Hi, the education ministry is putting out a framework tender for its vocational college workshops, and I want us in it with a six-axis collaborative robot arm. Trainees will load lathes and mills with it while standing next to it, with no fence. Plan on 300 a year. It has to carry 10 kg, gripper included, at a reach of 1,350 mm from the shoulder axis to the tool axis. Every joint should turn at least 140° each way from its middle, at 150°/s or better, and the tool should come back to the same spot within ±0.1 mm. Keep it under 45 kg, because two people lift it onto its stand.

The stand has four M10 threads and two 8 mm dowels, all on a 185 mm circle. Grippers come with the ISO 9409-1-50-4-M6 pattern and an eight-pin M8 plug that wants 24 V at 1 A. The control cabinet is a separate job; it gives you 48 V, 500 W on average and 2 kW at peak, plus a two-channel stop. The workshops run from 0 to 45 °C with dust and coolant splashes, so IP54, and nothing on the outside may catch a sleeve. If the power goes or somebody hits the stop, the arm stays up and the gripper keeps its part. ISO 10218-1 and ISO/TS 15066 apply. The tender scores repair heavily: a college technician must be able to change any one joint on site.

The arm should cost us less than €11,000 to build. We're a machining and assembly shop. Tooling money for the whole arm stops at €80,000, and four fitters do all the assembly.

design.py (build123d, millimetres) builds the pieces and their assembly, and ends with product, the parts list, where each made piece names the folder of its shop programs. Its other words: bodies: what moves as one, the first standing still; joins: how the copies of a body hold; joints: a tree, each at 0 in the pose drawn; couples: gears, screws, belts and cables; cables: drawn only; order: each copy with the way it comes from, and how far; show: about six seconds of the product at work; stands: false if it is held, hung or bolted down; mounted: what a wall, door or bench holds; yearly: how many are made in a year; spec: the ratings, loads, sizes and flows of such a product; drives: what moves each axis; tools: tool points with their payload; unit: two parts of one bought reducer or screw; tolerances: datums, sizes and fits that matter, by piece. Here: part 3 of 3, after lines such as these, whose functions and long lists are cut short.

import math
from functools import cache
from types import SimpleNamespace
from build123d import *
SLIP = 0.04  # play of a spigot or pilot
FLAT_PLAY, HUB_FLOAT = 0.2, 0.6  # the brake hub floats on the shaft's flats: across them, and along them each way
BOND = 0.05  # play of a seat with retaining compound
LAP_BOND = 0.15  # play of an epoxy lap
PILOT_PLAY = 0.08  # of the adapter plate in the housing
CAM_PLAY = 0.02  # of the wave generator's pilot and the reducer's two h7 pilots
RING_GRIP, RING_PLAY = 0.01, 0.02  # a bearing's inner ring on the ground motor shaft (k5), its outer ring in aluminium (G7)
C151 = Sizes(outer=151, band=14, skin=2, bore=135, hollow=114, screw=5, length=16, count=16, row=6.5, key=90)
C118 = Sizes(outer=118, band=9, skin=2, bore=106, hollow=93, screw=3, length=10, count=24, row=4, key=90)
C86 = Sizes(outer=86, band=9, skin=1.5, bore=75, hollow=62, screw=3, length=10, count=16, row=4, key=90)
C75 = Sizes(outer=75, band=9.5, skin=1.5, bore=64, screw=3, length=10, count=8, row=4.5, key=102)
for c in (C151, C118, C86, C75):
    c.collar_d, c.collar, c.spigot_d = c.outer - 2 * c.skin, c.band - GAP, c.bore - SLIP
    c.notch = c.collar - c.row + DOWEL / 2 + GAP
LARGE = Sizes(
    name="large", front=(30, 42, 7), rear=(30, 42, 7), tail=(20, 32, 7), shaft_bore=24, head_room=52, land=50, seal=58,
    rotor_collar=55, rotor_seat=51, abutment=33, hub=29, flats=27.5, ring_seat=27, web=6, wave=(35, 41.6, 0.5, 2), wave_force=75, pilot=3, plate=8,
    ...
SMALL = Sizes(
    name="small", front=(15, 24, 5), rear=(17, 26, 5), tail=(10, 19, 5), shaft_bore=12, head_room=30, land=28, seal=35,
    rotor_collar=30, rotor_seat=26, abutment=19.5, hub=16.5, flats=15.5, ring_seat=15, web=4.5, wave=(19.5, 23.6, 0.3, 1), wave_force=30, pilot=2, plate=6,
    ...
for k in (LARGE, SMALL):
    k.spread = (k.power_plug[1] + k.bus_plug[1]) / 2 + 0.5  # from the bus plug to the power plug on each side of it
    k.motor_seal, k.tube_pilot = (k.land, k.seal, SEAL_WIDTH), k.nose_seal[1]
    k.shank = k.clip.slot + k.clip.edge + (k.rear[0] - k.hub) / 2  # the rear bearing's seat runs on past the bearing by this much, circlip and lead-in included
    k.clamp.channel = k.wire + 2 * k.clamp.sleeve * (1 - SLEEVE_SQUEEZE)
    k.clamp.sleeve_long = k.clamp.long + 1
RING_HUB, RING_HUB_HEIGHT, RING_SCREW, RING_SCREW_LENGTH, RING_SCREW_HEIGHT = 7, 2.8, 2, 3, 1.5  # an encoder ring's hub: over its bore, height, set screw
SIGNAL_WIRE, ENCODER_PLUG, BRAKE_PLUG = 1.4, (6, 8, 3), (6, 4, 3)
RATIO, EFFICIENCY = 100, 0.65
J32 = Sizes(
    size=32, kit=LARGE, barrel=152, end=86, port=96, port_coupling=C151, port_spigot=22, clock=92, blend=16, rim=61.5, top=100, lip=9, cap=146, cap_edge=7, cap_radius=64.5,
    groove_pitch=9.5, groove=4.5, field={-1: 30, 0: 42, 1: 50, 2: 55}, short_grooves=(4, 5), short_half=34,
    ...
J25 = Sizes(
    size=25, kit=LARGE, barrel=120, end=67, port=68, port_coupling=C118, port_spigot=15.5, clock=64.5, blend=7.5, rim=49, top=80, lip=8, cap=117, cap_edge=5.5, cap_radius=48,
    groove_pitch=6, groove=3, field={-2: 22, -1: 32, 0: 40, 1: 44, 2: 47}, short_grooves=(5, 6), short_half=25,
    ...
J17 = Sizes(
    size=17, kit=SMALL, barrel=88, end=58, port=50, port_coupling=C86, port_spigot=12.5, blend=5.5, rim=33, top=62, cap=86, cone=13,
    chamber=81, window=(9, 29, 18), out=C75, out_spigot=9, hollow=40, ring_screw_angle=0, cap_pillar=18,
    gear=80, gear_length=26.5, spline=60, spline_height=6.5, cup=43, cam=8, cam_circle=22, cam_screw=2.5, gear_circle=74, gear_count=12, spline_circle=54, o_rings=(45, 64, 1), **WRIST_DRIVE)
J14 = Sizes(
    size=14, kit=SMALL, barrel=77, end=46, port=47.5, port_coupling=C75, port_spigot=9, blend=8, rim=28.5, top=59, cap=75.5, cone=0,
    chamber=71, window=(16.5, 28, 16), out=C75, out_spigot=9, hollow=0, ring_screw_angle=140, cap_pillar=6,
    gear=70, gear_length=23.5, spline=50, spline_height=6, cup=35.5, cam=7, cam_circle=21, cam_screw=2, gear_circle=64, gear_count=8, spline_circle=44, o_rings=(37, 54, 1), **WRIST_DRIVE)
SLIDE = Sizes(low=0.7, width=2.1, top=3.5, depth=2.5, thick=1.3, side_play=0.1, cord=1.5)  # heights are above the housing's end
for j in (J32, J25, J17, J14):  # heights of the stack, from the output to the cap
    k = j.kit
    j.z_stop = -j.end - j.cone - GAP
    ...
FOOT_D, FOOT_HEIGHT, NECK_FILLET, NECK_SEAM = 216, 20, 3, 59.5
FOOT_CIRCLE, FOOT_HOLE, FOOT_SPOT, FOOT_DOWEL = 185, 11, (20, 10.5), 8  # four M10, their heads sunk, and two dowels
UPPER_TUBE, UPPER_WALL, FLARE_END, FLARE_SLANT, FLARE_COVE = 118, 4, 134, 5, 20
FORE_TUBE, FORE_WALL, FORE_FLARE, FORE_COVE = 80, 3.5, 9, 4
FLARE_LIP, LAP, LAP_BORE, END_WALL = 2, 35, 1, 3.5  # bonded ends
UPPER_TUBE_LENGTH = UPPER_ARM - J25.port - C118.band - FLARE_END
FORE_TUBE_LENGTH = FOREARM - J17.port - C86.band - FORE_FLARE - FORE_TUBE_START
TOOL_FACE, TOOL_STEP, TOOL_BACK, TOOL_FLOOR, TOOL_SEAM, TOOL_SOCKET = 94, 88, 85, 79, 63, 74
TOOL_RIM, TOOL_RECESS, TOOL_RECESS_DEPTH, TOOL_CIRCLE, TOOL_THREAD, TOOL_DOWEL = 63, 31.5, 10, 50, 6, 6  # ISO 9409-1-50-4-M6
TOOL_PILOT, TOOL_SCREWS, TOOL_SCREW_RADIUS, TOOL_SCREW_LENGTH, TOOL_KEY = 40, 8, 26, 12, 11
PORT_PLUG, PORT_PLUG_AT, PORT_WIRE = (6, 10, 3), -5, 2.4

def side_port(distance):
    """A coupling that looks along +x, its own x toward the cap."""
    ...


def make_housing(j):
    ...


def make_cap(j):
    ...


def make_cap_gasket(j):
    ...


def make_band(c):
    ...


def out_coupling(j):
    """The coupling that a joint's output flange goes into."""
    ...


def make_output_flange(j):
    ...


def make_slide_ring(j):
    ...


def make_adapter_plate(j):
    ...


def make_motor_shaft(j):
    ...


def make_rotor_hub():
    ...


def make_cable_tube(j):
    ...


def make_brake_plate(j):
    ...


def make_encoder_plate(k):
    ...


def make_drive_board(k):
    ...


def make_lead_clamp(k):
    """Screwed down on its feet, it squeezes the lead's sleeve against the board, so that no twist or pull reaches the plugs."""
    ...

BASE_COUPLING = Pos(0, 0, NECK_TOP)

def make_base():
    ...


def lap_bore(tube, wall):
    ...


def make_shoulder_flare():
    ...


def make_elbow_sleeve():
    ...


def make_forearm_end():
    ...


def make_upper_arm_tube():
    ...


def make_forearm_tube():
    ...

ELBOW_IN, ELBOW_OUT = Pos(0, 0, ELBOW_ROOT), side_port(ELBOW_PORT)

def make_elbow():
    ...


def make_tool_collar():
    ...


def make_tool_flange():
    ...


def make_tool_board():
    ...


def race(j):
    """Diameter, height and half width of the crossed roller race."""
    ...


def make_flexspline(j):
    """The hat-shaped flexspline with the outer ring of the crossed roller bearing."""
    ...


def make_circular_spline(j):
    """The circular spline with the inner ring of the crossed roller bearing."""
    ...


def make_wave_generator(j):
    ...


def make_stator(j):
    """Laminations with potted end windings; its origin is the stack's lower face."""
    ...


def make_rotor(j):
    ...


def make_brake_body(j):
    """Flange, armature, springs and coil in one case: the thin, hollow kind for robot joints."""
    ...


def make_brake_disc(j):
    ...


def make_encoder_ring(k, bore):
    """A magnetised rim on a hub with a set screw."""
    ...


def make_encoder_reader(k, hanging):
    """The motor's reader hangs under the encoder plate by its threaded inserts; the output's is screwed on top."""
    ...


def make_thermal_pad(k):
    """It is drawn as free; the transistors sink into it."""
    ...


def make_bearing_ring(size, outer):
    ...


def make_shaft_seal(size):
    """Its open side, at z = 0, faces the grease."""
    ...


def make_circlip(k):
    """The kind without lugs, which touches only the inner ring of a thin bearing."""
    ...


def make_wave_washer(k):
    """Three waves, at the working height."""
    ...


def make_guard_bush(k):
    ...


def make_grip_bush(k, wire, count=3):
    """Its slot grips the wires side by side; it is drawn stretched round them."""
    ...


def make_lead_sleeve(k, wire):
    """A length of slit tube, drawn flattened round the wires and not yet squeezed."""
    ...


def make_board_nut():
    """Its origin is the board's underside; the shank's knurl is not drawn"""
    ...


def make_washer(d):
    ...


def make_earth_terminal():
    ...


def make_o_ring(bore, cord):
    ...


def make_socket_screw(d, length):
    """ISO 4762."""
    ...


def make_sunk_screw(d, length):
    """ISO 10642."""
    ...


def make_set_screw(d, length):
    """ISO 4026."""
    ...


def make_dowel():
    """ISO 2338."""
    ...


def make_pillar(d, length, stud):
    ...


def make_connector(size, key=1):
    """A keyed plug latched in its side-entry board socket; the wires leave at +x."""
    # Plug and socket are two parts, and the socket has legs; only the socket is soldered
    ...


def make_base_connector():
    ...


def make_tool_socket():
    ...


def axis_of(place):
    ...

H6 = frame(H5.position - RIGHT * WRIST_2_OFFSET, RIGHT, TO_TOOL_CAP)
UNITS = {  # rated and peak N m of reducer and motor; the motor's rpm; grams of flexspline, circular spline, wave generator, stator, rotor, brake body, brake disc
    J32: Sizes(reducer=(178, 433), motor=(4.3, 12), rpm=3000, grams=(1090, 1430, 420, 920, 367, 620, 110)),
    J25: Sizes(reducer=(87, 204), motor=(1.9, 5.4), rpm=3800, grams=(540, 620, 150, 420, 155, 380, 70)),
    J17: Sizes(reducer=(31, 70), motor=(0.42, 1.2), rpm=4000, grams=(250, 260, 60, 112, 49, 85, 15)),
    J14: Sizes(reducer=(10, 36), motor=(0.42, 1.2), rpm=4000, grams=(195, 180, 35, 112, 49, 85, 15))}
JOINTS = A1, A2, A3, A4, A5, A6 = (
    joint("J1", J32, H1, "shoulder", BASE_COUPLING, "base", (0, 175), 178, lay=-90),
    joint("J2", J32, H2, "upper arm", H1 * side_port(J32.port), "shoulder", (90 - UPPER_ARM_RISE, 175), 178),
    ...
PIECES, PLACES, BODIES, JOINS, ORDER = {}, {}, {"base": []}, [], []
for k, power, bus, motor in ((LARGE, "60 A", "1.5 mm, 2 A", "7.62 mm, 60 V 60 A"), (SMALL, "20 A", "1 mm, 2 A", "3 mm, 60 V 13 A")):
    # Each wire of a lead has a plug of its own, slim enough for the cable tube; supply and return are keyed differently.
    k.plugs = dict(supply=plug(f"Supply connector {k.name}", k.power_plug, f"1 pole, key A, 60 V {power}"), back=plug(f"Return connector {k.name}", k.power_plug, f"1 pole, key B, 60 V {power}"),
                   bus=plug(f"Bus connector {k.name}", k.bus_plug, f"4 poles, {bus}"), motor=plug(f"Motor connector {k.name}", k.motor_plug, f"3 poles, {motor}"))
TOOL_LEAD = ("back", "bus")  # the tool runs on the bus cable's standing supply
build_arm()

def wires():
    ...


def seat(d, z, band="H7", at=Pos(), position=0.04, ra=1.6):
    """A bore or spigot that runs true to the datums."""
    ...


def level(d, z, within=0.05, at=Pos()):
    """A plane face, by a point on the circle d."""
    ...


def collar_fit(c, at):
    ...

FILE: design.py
def spigot_fit(c, at=Pos()):
    return seat(c.spigot_d, c.row, "h6", at), level(c.spigot_d + 1.5, c.collar, at=at)


def end_sheet(c, tube, wall, root):
    """A tube's end: its spigot, and the lap that is bonded with 0.15 to 0.26 of play."""
    lap = lap_bore(tube, wall) - LAP_BOND
    return drawing(*spigot_fit(c)[::-1], seat(lap, root + LAP / 2, "h8", position=0.1, ra=3.2), level(lap + 1.5, root, 0.1))


def tube_sheet(d, wall, length):
    lap = lap_bore(d, wall)
    return drawing(level(d - 2, 0), *[seat(lap, z, "H8", position=0.2, ra=3.2) for z in (LAP / 2, length - LAP / 2)], level(d - 2, length, 0.1))


def shaft_sheet(j):
    k, flange = j.kit, j.z_cam + j.cam
    return drawing(level(k.abutment - 1, j.z_brake - k.rear[2]), seat(k.rear[0] + RING_GRIP, j.z_brake - 3, "js5"), seat(k.front[0] + RING_GRIP, j.z_front + 2, "js5", ra=0.4),
                   seat(j.cam_pilot - CAM_PLAY, j.z_cam + 2, "h5", position=0.02, ra=0.8), seat(k.land, j.z_seal + 1, "h8", ra=0.4), seat(k.rotor_seat - BOND, j.z_stack + 2, "h7"),
                   seat(k.ring_seat - RING_PLAY, j.z_hub + 2, "h6"), seat(k.hub - SLIP, j.z_hub - 2, "h8", Rot(0, 0, 90)), seat(k.clip.groove, j.z_groove + k.clip.slot / 2, "h10", position=0.1, ra=3.2),
                   level((k.clip.groove + k.rear[0]) / 2, j.z_groove + k.clip.slot, 0.03), level(k.land - 2, flange), level(k.front[0] + 0.7, j.z_spline), level(k.rotor_collar - 2, j.z_collar),
                   level(k.hub - 1, j.z_hub, at=Rot(0, 0, 90)), *[level(k.flats - FLAT_PLAY, j.z_hub - 2, at=Rot(0, 0, turn)) for turn in (0, 180)])


def drawing(face, *features):
    """The piece seats on `face`, and the first feature centres it."""
    return {"general": "ISO 2768-mK", "datums": [face["at"], features[0]["at"]], "features": list(features)}

def tolerances():
    sheets = {
        "Base": drawing(level(FOOT_D - 8, 0), *collar_fit(C151, BASE_COUPLING)),
        "Elbow": drawing(collar_fit(C118, ELBOW_IN)[1], collar_fit(C118, ELBOW_IN)[0], *collar_fit(C86, ELBOW_OUT)),
        "Shoulder flare": end_sheet(C151, UPPER_TUBE, UPPER_WALL, FLARE_END - J32.port),
        "Elbow sleeve": end_sheet(C118, UPPER_TUBE, UPPER_WALL, C118.band),
        "Forearm end": end_sheet(C86, FORE_TUBE, FORE_WALL, C86.band + FORE_FLARE),
        "Upper arm tube": tube_sheet(UPPER_TUBE, UPPER_WALL, UPPER_TUBE_LENGTH),
        "Forearm tube": tube_sheet(FORE_TUBE, FORE_WALL, FORE_TUBE_LENGTH),
        "Rotor hub": drawing(level(LARGE.rotor_collar, J32.z_collar), seat(LARGE.rotor_seat, J32.z_stack + 2), seat(J32.rotor_bore - BOND, J32.z_stack + 2, "h7"), level(J32.rotor_bore + 2, J32.z_rotor)),
        **{f"Encoder plate {k.name}": drawing(level(k.tail[1] + 4, 0), seat(k.tail[1] + RING_PLAY, k.deck_height - 2, "JS7"), level(k.tail[1] - 1.5, k.deck_height - k.tail[2]),
                                              level(k.tail[1] + 4, k.deck_height)) for k in (LARGE, SMALL)},
        "Tool collar": drawing(*collar_fit(C75, out_coupling(J14))[::-1], seat(TOOL_PILOT, 3 - TOOL_BACK), level(C75.outer - 4, -TOOL_BACK)),
        "Tool flange": drawing(level(TOOL_RIM - 3, -TOOL_FACE), seat(TOOL_RECESS, 3 - TOOL_FACE), seat(TOOL_RIM, 3 - TOOL_FACE, "h8"), seat(TOOL_PILOT - SLIP, 2 - TOOL_BACK, "h7"))}
    for j in UNITS:
        k, n = j.kit, j.size
        sheets |= {
            f"Housing {n}": drawing(level(j.gear - 3, j.z_seat), seat(j.gear, j.z_back), seat(j.motor, j.z_stack + 1), seat(j.motor_pilot, j.z_shelf - 1), level(j.motor_pilot + 3, j.z_shelf),
                                    level(j.gear + 3, -j.end), *collar_fit(j.port_coupling, side_port(j.port))),
            f"Output flange {n}": drawing(level(k.head_room + 3, j.z_spline), seat(j.spline, j.z_spline + 1), seat(k.front[1] + RING_PLAY, j.z_front + 2, "JS7"), level(k.front[1] - 2, j.z_floor),
                                          seat(k.tube_pilot, j.z_floor - 1), level(k.tube_pilot + 3, j.z_web), seat(j.gear - 2 * SLIDE.depth, SLIDE.low + SLIDE.width / 2 - j.end, "h8"),
                                          *spigot_fit(j.out, out_coupling(j))),
            f"Slide ring {n}": drawing(level(j.gear - 1, SLIDE.low + SLIDE.side_play - j.end), *[seat(d, SLIDE.low + SLIDE.width / 2 - j.end, "JS10", position=0.1) for d in (j.gear, j.gear - 2 * SLIDE.thick)],
                                       level(j.gear - 1, SLIDE.low + SLIDE.width - SLIDE.side_play - j.end)),
            f"Adapter plate {n}": drawing(level(j.spline + 3, j.z_seat), seat(j.gear - PILOT_PLAY, j.z_back + 2, "h7"), level(j.spline + 3, j.z_back, 0.03), seat(k.seal, j.z_seal + 2, "H8"),
                                          level(k.seal + 6, j.z_seal, 0.1)),
            f"Motor shaft {n}": shaft_sheet(j),
            f"Cable tube {n}": drawing(level(k.tube_flange[0] - 1, j.z_web), seat(k.tube_pilot - SLIP, j.z_web + 0.5, "h7"), seat(k.tail[0] - RING_PLAY, j.z_deck_top - 2, "h7"),
                                       level(k.tube_pilot - 3, j.z_pilot), seat(k.tube_bore, j.z_grip + 3, "H11", position=0.2, ra=3.2)),
            f"Brake plate {n if k is LARGE else 'wrist'}": drawing(level(j.motor_pilot + 3, 0), seat(j.motor_pilot - SLIP, -1, "h6"), seat(k.rear[1] + RING_PLAY, k.plate - 2, "JS7"),
                                                                   level(k.rear[1] - 1.5, k.plate - k.rear[2], 0.03), level(k.rear[1] + 4, k.plate, 0.03))}
    return sheets


if __name__ == "__main__":
    assembly = Compound(children=[
        *[at * make_adapter_plate(J32) for at in PLACES["Adapter plate 32"]],  # Adapter plate 32
        *[at * make_adapter_plate(J25) for at in PLACES["Adapter plate 25"]],  # Adapter plate 25
        *[at * make_adapter_plate(J17) for at in PLACES["Adapter plate 17"]],  # Adapter plate 17
        *[at * make_adapter_plate(J14) for at in PLACES["Adapter plate 14"]],  # Adapter plate 14
        *[at * make_band(C151) for at in PLACES["Band 151"]],  # Band 151
        *[at * make_band(C118) for at in PLACES["Band 118"]],  # Band 118
        *[at * make_band(C86) for at in PLACES["Band 86"]],  # Band 86
        *[at * make_band(C75) for at in PLACES["Band 75"]],  # Band 75
        *[at * make_base() for at in PLACES["Base"]],  # Base
        *[at * make_brake_plate(J32) for at in PLACES["Brake plate 32"]],  # Brake plate 32
        *[at * make_brake_plate(J25) for at in PLACES["Brake plate 25"]],  # Brake plate 25
        *[at * make_brake_plate(J14) for at in PLACES["Brake plate wrist"]],  # Brake plate wrist
        *[at * make_cable_tube(J32) for at in PLACES["Cable tube 32"]],  # Cable tube 32
        *[at * make_cable_tube(J25) for at in PLACES["Cable tube 25"]],  # Cable tube 25
        *[at * make_cable_tube(J17) for at in PLACES["Cable tube 17"]],  # Cable tube 17
        *[at * make_cable_tube(J14) for at in PLACES["Cable tube 14"]],  # Cable tube 14
        *[at * make_cap(J32) for at in PLACES["Cap 32"]],  # Cap 32
        *[at * make_cap(J25) for at in PLACES["Cap 25"]],  # Cap 25
        *[at * make_cap(J17) for at in PLACES["Cap 17"]],  # Cap 17
        *[at * make_cap(J14) for at in PLACES["Cap 14"]],  # Cap 14
        *[at * make_cap_gasket(J32) for at in PLACES["Cap gasket 32"]],  # Cap gasket 32
        *[at * make_cap_gasket(J25) for at in PLACES["Cap gasket 25"]],  # Cap gasket 25
        *[at * make_cap_gasket(J17) for at in PLACES["Cap gasket 17"]],  # Cap gasket 17
        *[at * make_cap_gasket(J14) for at in PLACES["Cap gasket 14"]],  # Cap gasket 14
        *[at * make_drive_board(LARGE) for at in PLACES["Drive board large"]],  # Drive board large
        *[at * make_drive_board(SMALL) for at in PLACES["Drive board small"]],  # Drive board small
        *[at * make_elbow() for at in PLACES["Elbow"]],  # Elbow
        *[at * make_elbow_sleeve() for at in PLACES["Elbow sleeve"]],  # Elbow sleeve
        *[at * make_encoder_plate(LARGE) for at in PLACES["Encoder plate large"]],  # Encoder plate large
        *[at * make_encoder_plate(SMALL) for at in PLACES["Encoder plate small"]],  # Encoder plate small
        *[at * make_forearm_end() for at in PLACES["Forearm end"]],  # Forearm end
        *[at * make_forearm_tube() for at in PLACES["Forearm tube"]],  # Forearm tube
        *[at * make_housing(J32) for at in PLACES["Housing 32"]],  # Housing 32
        *[at * make_housing(J25) for at in PLACES["Housing 25"]],  # Housing 25
        *[at * make_housing(J17) for at in PLACES["Housing 17"]],  # Housing 17
        *[at * make_housing(J14) for at in PLACES["Housing 14"]],  # Housing 14
        *[at * make_lead_clamp(LARGE) for at in PLACES["Lead clamp large"]],  # Lead clamp large
        *[at * make_lead_clamp(SMALL) for at in PLACES["Lead clamp small"]],  # Lead clamp small
        *[at * make_motor_shaft(J32) for at in PLACES["Motor shaft 32"]],  # Motor shaft 32
        *[at * make_motor_shaft(J25) for at in PLACES["Motor shaft 25"]],  # Motor shaft 25
        *[at * make_motor_shaft(J17) for at in PLACES["Motor shaft 17"]],  # Motor shaft 17
        *[at * make_motor_shaft(J14) for at in PLACES["Motor shaft 14"]],  # Motor shaft 14
        *[at * make_output_flange(J32) for at in PLACES["Output flange 32"]],  # Output flange 32
        *[at * make_output_flange(J25) for at in PLACES["Output flange 25"]],  # Output flange 25
        *[at * make_output_flange(J17) for at in PLACES["Output flange 17"]],  # Output flange 17
        *[at * make_output_flange(J14) for at in PLACES["Output flange 14"]],  # Output flange 14
        *[at * make_rotor_hub() for at in PLACES["Rotor hub"]],  # Rotor hub
        *[at * make_shoulder_flare() for at in PLACES["Shoulder flare"]],  # Shoulder flare
        *[at * make_slide_ring(J32) for at in PLACES["Slide ring 32"]],  # Slide ring 32
        *[at * make_slide_ring(J25) for at in PLACES["Slide ring 25"]],  # Slide ring 25
        *[at * make_slide_ring(J17) for at in PLACES["Slide ring 17"]],  # Slide ring 17
        *[at * make_slide_ring(J14) for at in PLACES["Slide ring 14"]],  # Slide ring 14
        *[at * make_tool_board() for at in PLACES["Tool board"]],  # Tool board
        *[at * make_tool_collar() for at in PLACES["Tool collar"]],  # Tool collar
        *[at * make_tool_flange() for at in PLACES["Tool flange"]],  # Tool flange
        *[at * make_upper_arm_tube() for at in PLACES["Upper arm tube"]],  # Upper arm tube
        *[at * make_base_connector() for at in PLACES["Base connector"]],  # Base connector
        *[at * make_bearing_ring(SMALL.tail, False) for at in PLACES["Bearing 6800 inner ring"]],  # Bearing 6800 inner ring
        *[at * make_bearing_ring(SMALL.tail, True) for at in PLACES["Bearing 6800 outer ring"]],  # Bearing 6800 outer ring
        *[at * make_bearing_ring(SMALL.front, False) for at in PLACES["Bearing 6802 inner ring"]],  # Bearing 6802 inner ring
        *[at * make_bearing_ring(SMALL.front, True) for at in PLACES["Bearing 6802 outer ring"]],  # Bearing 6802 outer ring
        *[at * make_bearing_ring(SMALL.rear, False) for at in PLACES["Bearing 6803 inner ring"]],  # Bearing 6803 inner ring
        *[at * make_bearing_ring(SMALL.rear, True) for at in PLACES["Bearing 6803 outer ring"]],  # Bearing 6803 outer ring
        *[at * make_bearing_ring(LARGE.tail, False) for at in PLACES["Bearing 6804 inner ring"]],  # Bearing 6804 inner ring
        *[at * make_bearing_ring(LARGE.tail, True) for at in PLACES["Bearing 6804 outer ring"]],  # Bearing 6804 outer ring
        *[at * make_bearing_ring(LARGE.front, False) for at in PLACES["Bearing 6806 inner ring"]],  # Bearing 6806 inner ring
        *[at * make_bearing_ring(LARGE.front, True) for at in PLACES["Bearing 6806 outer ring"]],  # Bearing 6806 outer ring
        *[at * make_board_nut() for at in PLACES["Board nut"]],  # Board nut
        *[at * make_brake_body(J32) for at in PLACES["Brake body 32"]],  # Brake body 32
        *[at * make_brake_body(J25) for at in PLACES["Brake body 25"]],  # Brake body 25
        *[at * make_brake_body(J14) for at in PLACES["Brake body wrist"]],  # Brake body wrist
        *[at * make_connector(BRAKE_PLUG) for at in PLACES["Brake connector"]],  # Brake connector
        *[at * make_brake_disc(J32) for at in PLACES["Brake disc 32"]],  # Brake disc 32
        *[at * make_brake_disc(J25) for at in PLACES["Brake disc 25"]],  # Brake disc 25
        *[at * make_brake_disc(J14) for at in PLACES["Brake disc wrist"]],  # Brake disc wrist
        *[at * make_connector(LARGE.bus_plug) for at in PLACES["Bus connector large"]],  # Bus connector large
        *[at * make_connector(SMALL.bus_plug) for at in PLACES["Bus connector small"]],  # Bus connector small
        *[at * make_dowel() for at in PLACES["Dowel"]],  # Dowel
        *[at * make_earth_terminal() for at in PLACES["Earth terminal"]],  # Earth terminal
        *[at * make_connector(ENCODER_PLUG) for at in PLACES["Encoder connector"]],  # Encoder connector
        *[at * make_grip_bush(LARGE, SMALL.wire) for at in PLACES["Grip bush elbow"]],  # Grip bush elbow
        *[at * make_grip_bush(LARGE, LARGE.wire) for at in PLACES["Grip bush large"]],  # Grip bush large
        *[at * make_grip_bush(SMALL, SMALL.wire) for at in PLACES["Grip bush small"]],  # Grip bush small
        *[at * make_grip_bush(SMALL, SMALL.wire, len(TOOL_LEAD)) for at in PLACES["Grip bush tool"]],  # Grip bush tool
        *[at * make_guard_bush(LARGE) for at in PLACES["Guard bush large"]],  # Guard bush large
        *[at * make_guard_bush(SMALL) for at in PLACES["Guard bush small"]],  # Guard bush small
        *[at * make_lead_sleeve(LARGE, SMALL.wire) for at in PLACES["Lead sleeve elbow"]],  # Lead sleeve elbow
        *[at * make_lead_sleeve(LARGE, LARGE.wire) for at in PLACES["Lead sleeve large"]],  # Lead sleeve large
        *[at * make_lead_sleeve(SMALL, SMALL.wire) for at in PLACES["Lead sleeve small"]],  # Lead sleeve small
        *[at * make_connector(LARGE.motor_plug) for at in PLACES["Motor connector large"]],  # Motor connector large
        *[at * make_connector(SMALL.motor_plug) for at in PLACES["Motor connector small"]],  # Motor connector small
        *[at * make_encoder_reader(LARGE, True) for at in PLACES["Motor encoder reader large"]],  # Motor encoder reader large
        *[at * make_encoder_reader(SMALL, True) for at in PLACES["Motor encoder reader small"]],  # Motor encoder reader small
        *[at * make_encoder_ring(LARGE, LARGE.ring_seat) for at in PLACES["Motor encoder ring large"]],  # Motor encoder ring large
        *[at * make_encoder_ring(SMALL, SMALL.ring_seat) for at in PLACES["Motor encoder ring small"]],  # Motor encoder ring small
        *[at * make_rotor(J32) for at in PLACES["Motor rotor 32"]],  # Motor rotor 32
        *[at * make_rotor(J25) for at in PLACES["Motor rotor 25"]],  # Motor rotor 25
        *[at * make_rotor(J14) for at in PLACES["Motor rotor wrist"]],  # Motor rotor wrist
        *[at * make_stator(J32) for at in PLACES["Motor stator 32"]],  # Motor stator 32
        *[at * make_stator(J25) for at in PLACES["Motor stator 25"]],  # Motor stator 25
        *[at * make_stator(J14) for at in PLACES["Motor stator wrist"]],  # Motor stator wrist
        *[at * make_shaft_seal(LARGE.nose_seal) for at in PLACES["Nose shaft seal large"]],  # Nose shaft seal large
        *[at * make_shaft_seal(SMALL.nose_seal) for at in PLACES["Nose shaft seal small"]],  # Nose shaft seal small
        *[at * make_o_ring(105, 1.5) for at in PLACES["O-ring 105x1.5"]],  # O-ring 105x1.5
        *[at * make_o_ring(118, 1.5) for at in PLACES["O-ring 118x1.5"]],  # O-ring 118x1.5
        *[at * make_o_ring(137, 1.5) for at in PLACES["O-ring 137x1.5"]],  # O-ring 137x1.5
        *[at * make_o_ring(37, 1) for at in PLACES["O-ring 37x1"]],  # O-ring 37x1
        *[at * make_o_ring(45, 1) for at in PLACES["O-ring 45x1"]],  # O-ring 45x1
        *[at * make_o_ring(54, 1) for at in PLACES["O-ring 54x1"]],  # O-ring 54x1
        *[at * make_o_ring(64, 1) for at in PLACES["O-ring 64x1"]],  # O-ring 64x1
        *[at * make_o_ring(65, 1.5) for at in PLACES["O-ring 65x1.5"]],  # O-ring 65x1.5
        *[at * make_o_ring(67, 1.5) for at in PLACES["O-ring 67x1.5"]],  # O-ring 67x1.5
        *[at * make_o_ring(75, 1.5) for at in PLACES["O-ring 75x1.5"]],  # O-ring 75x1.5
        *[at * make_o_ring(86, 1.5) for at in PLACES["O-ring 86x1.5"]],  # O-ring 86x1.5
        *[at * make_o_ring(90, 1.5) for at in PLACES["O-ring 90x1.5"]],  # O-ring 90x1.5
        *[at * make_encoder_reader(LARGE, False) for at in PLACES["Output encoder reader large"]],  # Output encoder reader large
        *[at * make_encoder_reader(SMALL, False) for at in PLACES["Output encoder reader small"]],  # Output encoder reader small
        *[at * make_encoder_ring(LARGE, LARGE.tail[0]) for at in PLACES["Output encoder ring large"]],  # Output encoder ring large
        *[at * make_encoder_ring(SMALL, SMALL.tail[0]) for at in PLACES["Output encoder ring small"]],  # Output encoder ring small
        *[at * make_circular_spline(J32) for at in PLACES["Reducer circular spline 32"]],  # Reducer circular spline 32
        *[at * make_circular_spline(J25) for at in PLACES["Reducer circular spline 25"]],  # Reducer circular spline 25
        *[at * make_circular_spline(J17) for at in PLACES["Reducer circular spline 17"]],  # Reducer circular spline 17
        *[at * make_circular_spline(J14) for at in PLACES["Reducer circular spline 14"]],  # Reducer circular spline 14
        *[at * make_flexspline(J32) for at in PLACES["Reducer flexspline 32"]],  # Reducer flexspline 32
        *[at * make_flexspline(J25) for at in PLACES["Reducer flexspline 25"]],  # Reducer flexspline 25
        *[at * make_flexspline(J17) for at in PLACES["Reducer flexspline 17"]],  # Reducer flexspline 17
        *[at * make_flexspline(J14) for at in PLACES["Reducer flexspline 14"]],  # Reducer flexspline 14
        *[at * make_wave_generator(J32) for at in PLACES["Reducer wave generator 32"]],  # Reducer wave generator 32
        *[at * make_wave_generator(J25) for at in PLACES["Reducer wave generator 25"]],  # Reducer wave generator 25
        *[at * make_wave_generator(J17) for at in PLACES["Reducer wave generator 17"]],  # Reducer wave generator 17
        *[at * make_wave_generator(J14) for at in PLACES["Reducer wave generator 14"]],  # Reducer wave generator 14
        *[at * make_connector(LARGE.power_plug, -1) for at in PLACES["Return connector large"]],  # Return connector large
        *[at * make_connector(SMALL.power_plug, -1) for at in PLACES["Return connector small"]],  # Return connector small
        *[at * make_circlip(LARGE) for at in PLACES["Shaft circlip large"]],  # Shaft circlip large
        *[at * make_circlip(SMALL) for at in PLACES["Shaft circlip small"]],  # Shaft circlip small
        *[at * make_shaft_seal(LARGE.motor_seal) for at in PLACES["Shaft seal large"]],  # Shaft seal large
        *[at * make_shaft_seal(SMALL.motor_seal) for at in PLACES["Shaft seal small"]],  # Shaft seal small
        *[at * make_connector(LARGE.power_plug) for at in PLACES["Supply connector large"]],  # Supply connector large
        *[at * make_connector(SMALL.power_plug) for at in PLACES["Supply connector small"]],  # Supply connector small
        *[at * make_thermal_pad(LARGE) for at in PLACES["Thermal pad"]],  # Thermal pad
        *[at * make_connector(PORT_PLUG) for at in PLACES["Tool port connector"]],  # Tool port connector
        *[at * make_tool_socket() for at in PLACES["Tool socket"]],  # Tool socket
        *[at * make_wave_washer(LARGE) for at in PLACES["Wave washer large"]],  # Wave washer large
        *[at * make_wave_washer(SMALL) for at in PLACES["Wave washer small"]],  # Wave washer small
        *[at * make_socket_screw(4, 8) for at in PLACES["Cap screw large, nylon patch"]],  # Cap screw large, nylon patch
        *[at * make_socket_screw(3, 6) for at in PLACES["Cap screw small, nylon patch"]],  # Cap screw small, nylon patch
        *[at * make_socket_screw(3, 10) for at in PLACES["Clocking screw, thread lock"]],  # Clocking screw, thread lock
        *[at * make_sunk_screw(3, 10) for at in PLACES["Coupling screw M3x10, thread lock"]],  # Coupling screw M3x10, thread lock
        *[at * make_sunk_screw(5, 16) for at in PLACES["Coupling screw M5x16, thread lock"]],  # Coupling screw M5x16, thread lock
        *[at * make_pillar(3, 10, 6) for at in PLACES["Pillar M3x10, thread lock"]],  # Pillar M3x10, thread lock
        *[at * make_pillar(3, 12, 6) for at in PLACES["Pillar M3x12, thread lock"]],  # Pillar M3x12, thread lock
        *[at * make_pillar(3, 16, 6) for at in PLACES["Pillar M3x16, thread lock"]],  # Pillar M3x16, thread lock
        *[at * make_pillar(3, 18, 6) for at in PLACES["Pillar M3x18, thread lock"]],  # Pillar M3x18, thread lock
        *[at * make_pillar(3, 6, 6) for at in PLACES["Pillar M3x6, thread lock"]],  # Pillar M3x6, thread lock
        *[at * make_pillar(4, 10, 8) for at in PLACES["Pillar M4x10, thread lock"]],  # Pillar M4x10, thread lock
        *[at * make_pillar(4, 15, 8) for at in PLACES["Pillar M4x15, thread lock"]],  # Pillar M4x15, thread lock
        *[at * make_pillar(4, 25, 8) for at in PLACES["Pillar M4x25, thread lock"]],  # Pillar M4x25, thread lock
        *[at * make_pillar(4, 30, 8) for at in PLACES["Pillar M4x30, thread lock"]],  # Pillar M4x30, thread lock
        *[at * make_pillar(4, 75, 8) for at in PLACES["Pillar M4x75, thread lock"]],  # Pillar M4x75, thread lock
        *[at * make_set_screw(RING_SCREW, RING_SCREW_LENGTH) for at in PLACES["Ring set screw, thread lock"]],  # Ring set screw, thread lock
        *[at * make_socket_screw(2, 6) for at in PLACES["Screw M2x6, thread lock"]],  # Screw M2x6, thread lock
        *[at * make_socket_screw(2, 10) for at in PLACES["Screw M2x10, thread lock"]],  # Screw M2x10, thread lock
        *[at * make_socket_screw(2, 12) for at in PLACES["Screw M2x12, thread lock"]],  # Screw M2x12, thread lock
        *[at * make_socket_screw(2.5, 12) for at in PLACES["Screw M2.5x12, thread lock"]],  # Screw M2.5x12, thread lock
        *[at * make_socket_screw(2.5, 16) for at in PLACES["Screw M2.5x16, thread lock"]],  # Screw M2.5x16, thread lock
        *[at * make_socket_screw(3, 6) for at in PLACES["Screw M3x6, thread lock"]],  # Screw M3x6, thread lock
        *[at * make_socket_screw(3, 10) for at in PLACES["Screw M3x10, thread lock"]],  # Screw M3x10, thread lock
        *[at * make_socket_screw(3, 12) for at in PLACES["Screw M3x12, thread lock"]],  # Screw M3x12, thread lock
        *[at * make_socket_screw(3, 16) for at in PLACES["Screw M3x16, thread lock"]],  # Screw M3x16, thread lock
        *[at * make_socket_screw(3, 25) for at in PLACES["Screw M3x25, thread lock"]],  # Screw M3x25, thread lock
        *[at * make_socket_screw(3, 30) for at in PLACES["Screw M3x30, thread lock"]],  # Screw M3x30, thread lock
        *[at * make_socket_screw(4, 8) for at in PLACES["Screw M4x8, thread lock"]],  # Screw M4x8, thread lock
        *[at * make_socket_screw(4, 12) for at in PLACES["Screw M4x12, thread lock"]],  # Screw M4x12, thread lock
        *[at * make_socket_screw(4, 16) for at in PLACES["Screw M4x16, thread lock"]],  # Screw M4x16, thread lock
        *[at * make_socket_screw(4, 20) for at in PLACES["Screw M4x20, thread lock"]],  # Screw M4x20, thread lock
        *[at * make_socket_screw(4, 40) for at in PLACES["Screw M4x40, thread lock"]],  # Screw M4x40, thread lock
        *[at * make_socket_screw(5, 16) for at in PLACES["Screw M5x16, thread lock"]],  # Screw M5x16, thread lock
        *[at * make_socket_screw(5, 45) for at in PLACES["Screw M5x45, thread lock"]],  # Screw M5x45, thread lock
        *[at * make_washer(4) for at in PLACES["Sealing washer large"]],  # Sealing washer large
        *[at * make_washer(3) for at in PLACES["Sealing washer small"]],  # Sealing washer small
    ])

product = {
    "name": "Six-axis collaborative robot arm, 10 kg",
    "yearly": 300,
    "pieces": PIECES,
    "bodies": BODIES,
    "joins": JOINS,
    "joints": [
        *[{"name": a.name, "type": "hinge", "on": on, "moves": moves, "at": (a.at * Pos(0, 0, race(a.j)[1])).position, "axis": axis_of(a.at), "range": [a.travel[0] - a.travel[1], sum(a.travel)]}
          for a in JOINTS for on, moves in [(a.out_body, a.body) if a in (A1, A2) else (a.body, a.out_body)]],
        *[{"name": a.rotor, "type": "hinge", "on": a.body, "moves": a.rotor, "at": a.at.position, "axis": axis_of(a.at)} for a in JOINTS]],
    # The flexspline is held and the circular spline is the output, so the rotor makes one turn more than the reducer's ratio.
    "couples": [{"follows": a.rotor, "drive": a.name, "ratio": (RATIO + 1) * (-1 if a in (A1, A2) else 1), "between": [a.cam[0], (a.flexspline if a in (A1, A2) else a.spline)[0]], "unit": True} for a in JOINTS],
    # Stretched out with 10 kg on the tool face, J2 holds 261 N m and J3 109; to lift that, through the gearing's losses, takes 4.0 and 1.7 N m of their motors' lasting 4.3 and 1.9.
    # "rated" is the reducer's figure for running without pause at 2000 rpm. The mean load that sizes 32, 25, 17 and 14 permit is 281, 140, 51 and 14 N m, and the controller keeps under it:
    # J5 so carries 10 kg with its centre up to 45 off the tool face, and 7 kg at 100. Its housing, 77 across, has no room for size 17, which is 80.
    "drives": [{"joint": a.name, "by": [a.stator[0], a.magnets[0]], "rated": a.rated, "peak": a.peak, "speed": a.speed, "brake": True} for a in JOINTS],
    "tools": [{"on": "Tool flange-1", "at": (H6 * Pos(0, 0, -TOOL_FACE)).position, "payload_kg": 10}],
    # Supply rails
    #   48 V for the motors, 10 A mean and 40 A peak, behind the control box's contactor, electronic breaker and braking clamp:
    #       base connector -> red and black wires (3.3 mm2, 60 A plugs) to the boards of J1, J2 and J3 -> a 15 A fuse on the J3 board
    #       -> red and black wires (1.3 mm2, 20 A plugs, 17 A peak) to the boards of J4, J5 and J6. The black wire returns all rails, and runs on to the tool.
    #       Hybrid polymer cans bear each bridge's ripple at 40 kHz: five of 3.9 A against 10 A rated and 15 A in J2's lift; three of 1.2 A against J4's 2.2 A.
    #   48 V standing supply, 1.2 A, which no stop opens, fused at 2 A in the control box and at 0.25 A on each drive board: base connector -> a core of the green bus cable (2 A plugs).
    #       It feeds the controllers, the encoders, CAN and the tool, so that the joints are read and a gripper keeps its hold through a stop.
    #   48 V stop line, 0.7 A, fused at 2 A in the control box and at 0.5 A on each drive board: base connector -> another core of the bus cable.
    #       It alone feeds brakes and gate drivers, and each controller reads it; in the arm it has no connection to the other two.
    #   12 V 20 mA (switched): made from the stop line on each drive board, for the gate drivers.
    #   5 V 0.25 A (switched) and 3.3 V 0.1 A: made from the standing supply on each drive board, for encoders and controller.
    #   24 V 1.5 A: made from the standing supply on the tool board, fused, for the tool socket.
    # Each motor: the three-phase bridge of its joint's board, by the yellow, green and blue leads; 60 A plugs at J1 to J3, 13 A at the wrist.
    #   At the joint's rated and peak torque it takes 22 and 54 A at J1 and J2, 14 and 32 A at J3, 4.7 and 12 A at J4, 1.7 and 6.3 A at J5 and J6.
    #   J2 lifts the stretched arm with 32 A. The board limits this current, works out the winding's heat from it, and measures that of its bridge.
    # Each brake: from the stop line through a low-side switch on that board, by the thin red and black leads; a 24 V clamp lets it close fast.
    # Each encoder: a six-pole input of that board, by a grey lead. Both are absolute, so a motor has torque before its brake opens.
    # Bus: CAN, a twisted pair in the green cable beside the 48 V wires.
    # Earth: the yellow-green wire, from the base connector to its own screw in the base. The links beyond carry only the 48 V extra-low voltage.
    # Stop: each of the two channels in the control box has a contact in the stop line and one in the motors' rail. With the line open the gate drivers are dead
    #   and all six brakes close, whatever the controllers do and whatever a moving arm feeds into the motors' rail.
    # Rescue: a battery box of our own, 48 V and 100 Wh, keeps the standing supply up, and a hold-to-run button on it feeds the stop line; a chosen brake or the gripper then opens without drive power.
    "cables": wires(),
    "order": ORDER,
    "show": [
        {"move": {"J1": -55, "J2": 30, "J3": 25, "J4": 55, "J5": 40}, "seconds": 1.4},
        {"move": {"J2": 45, "J3": 40, "J4": 85, "J6": 90}, "seconds": 0.9},
        {"move": {"J2": 25, "J3": 10, "J4": 35}, "seconds": 0.7},
        {"move": {"J1": 125, "J6": -90}, "seconds": 1.6},
        {"move": {"J2": 45, "J3": 40, "J4": 85}, "seconds": 0.7},
        {"move": {"J1": 0, "J2": 0, "J3": 0, "J4": 0, "J5": 0, "J6": 0}, "seconds": 1.4}],
    "tolerances": tolerances(),
    "stands": False,
    "mounted": ["Base-1"],
    "spec": {"grams": 38500, "volts": 48, "watts": 500, "ip": 54, "celsius": [0, 45], "mates": [["Tool flange-1", f"PCD {TOOL_CIRCLE}"], ["Base-1", f"PCD {FOOT_CIRCLE}"]]},
}
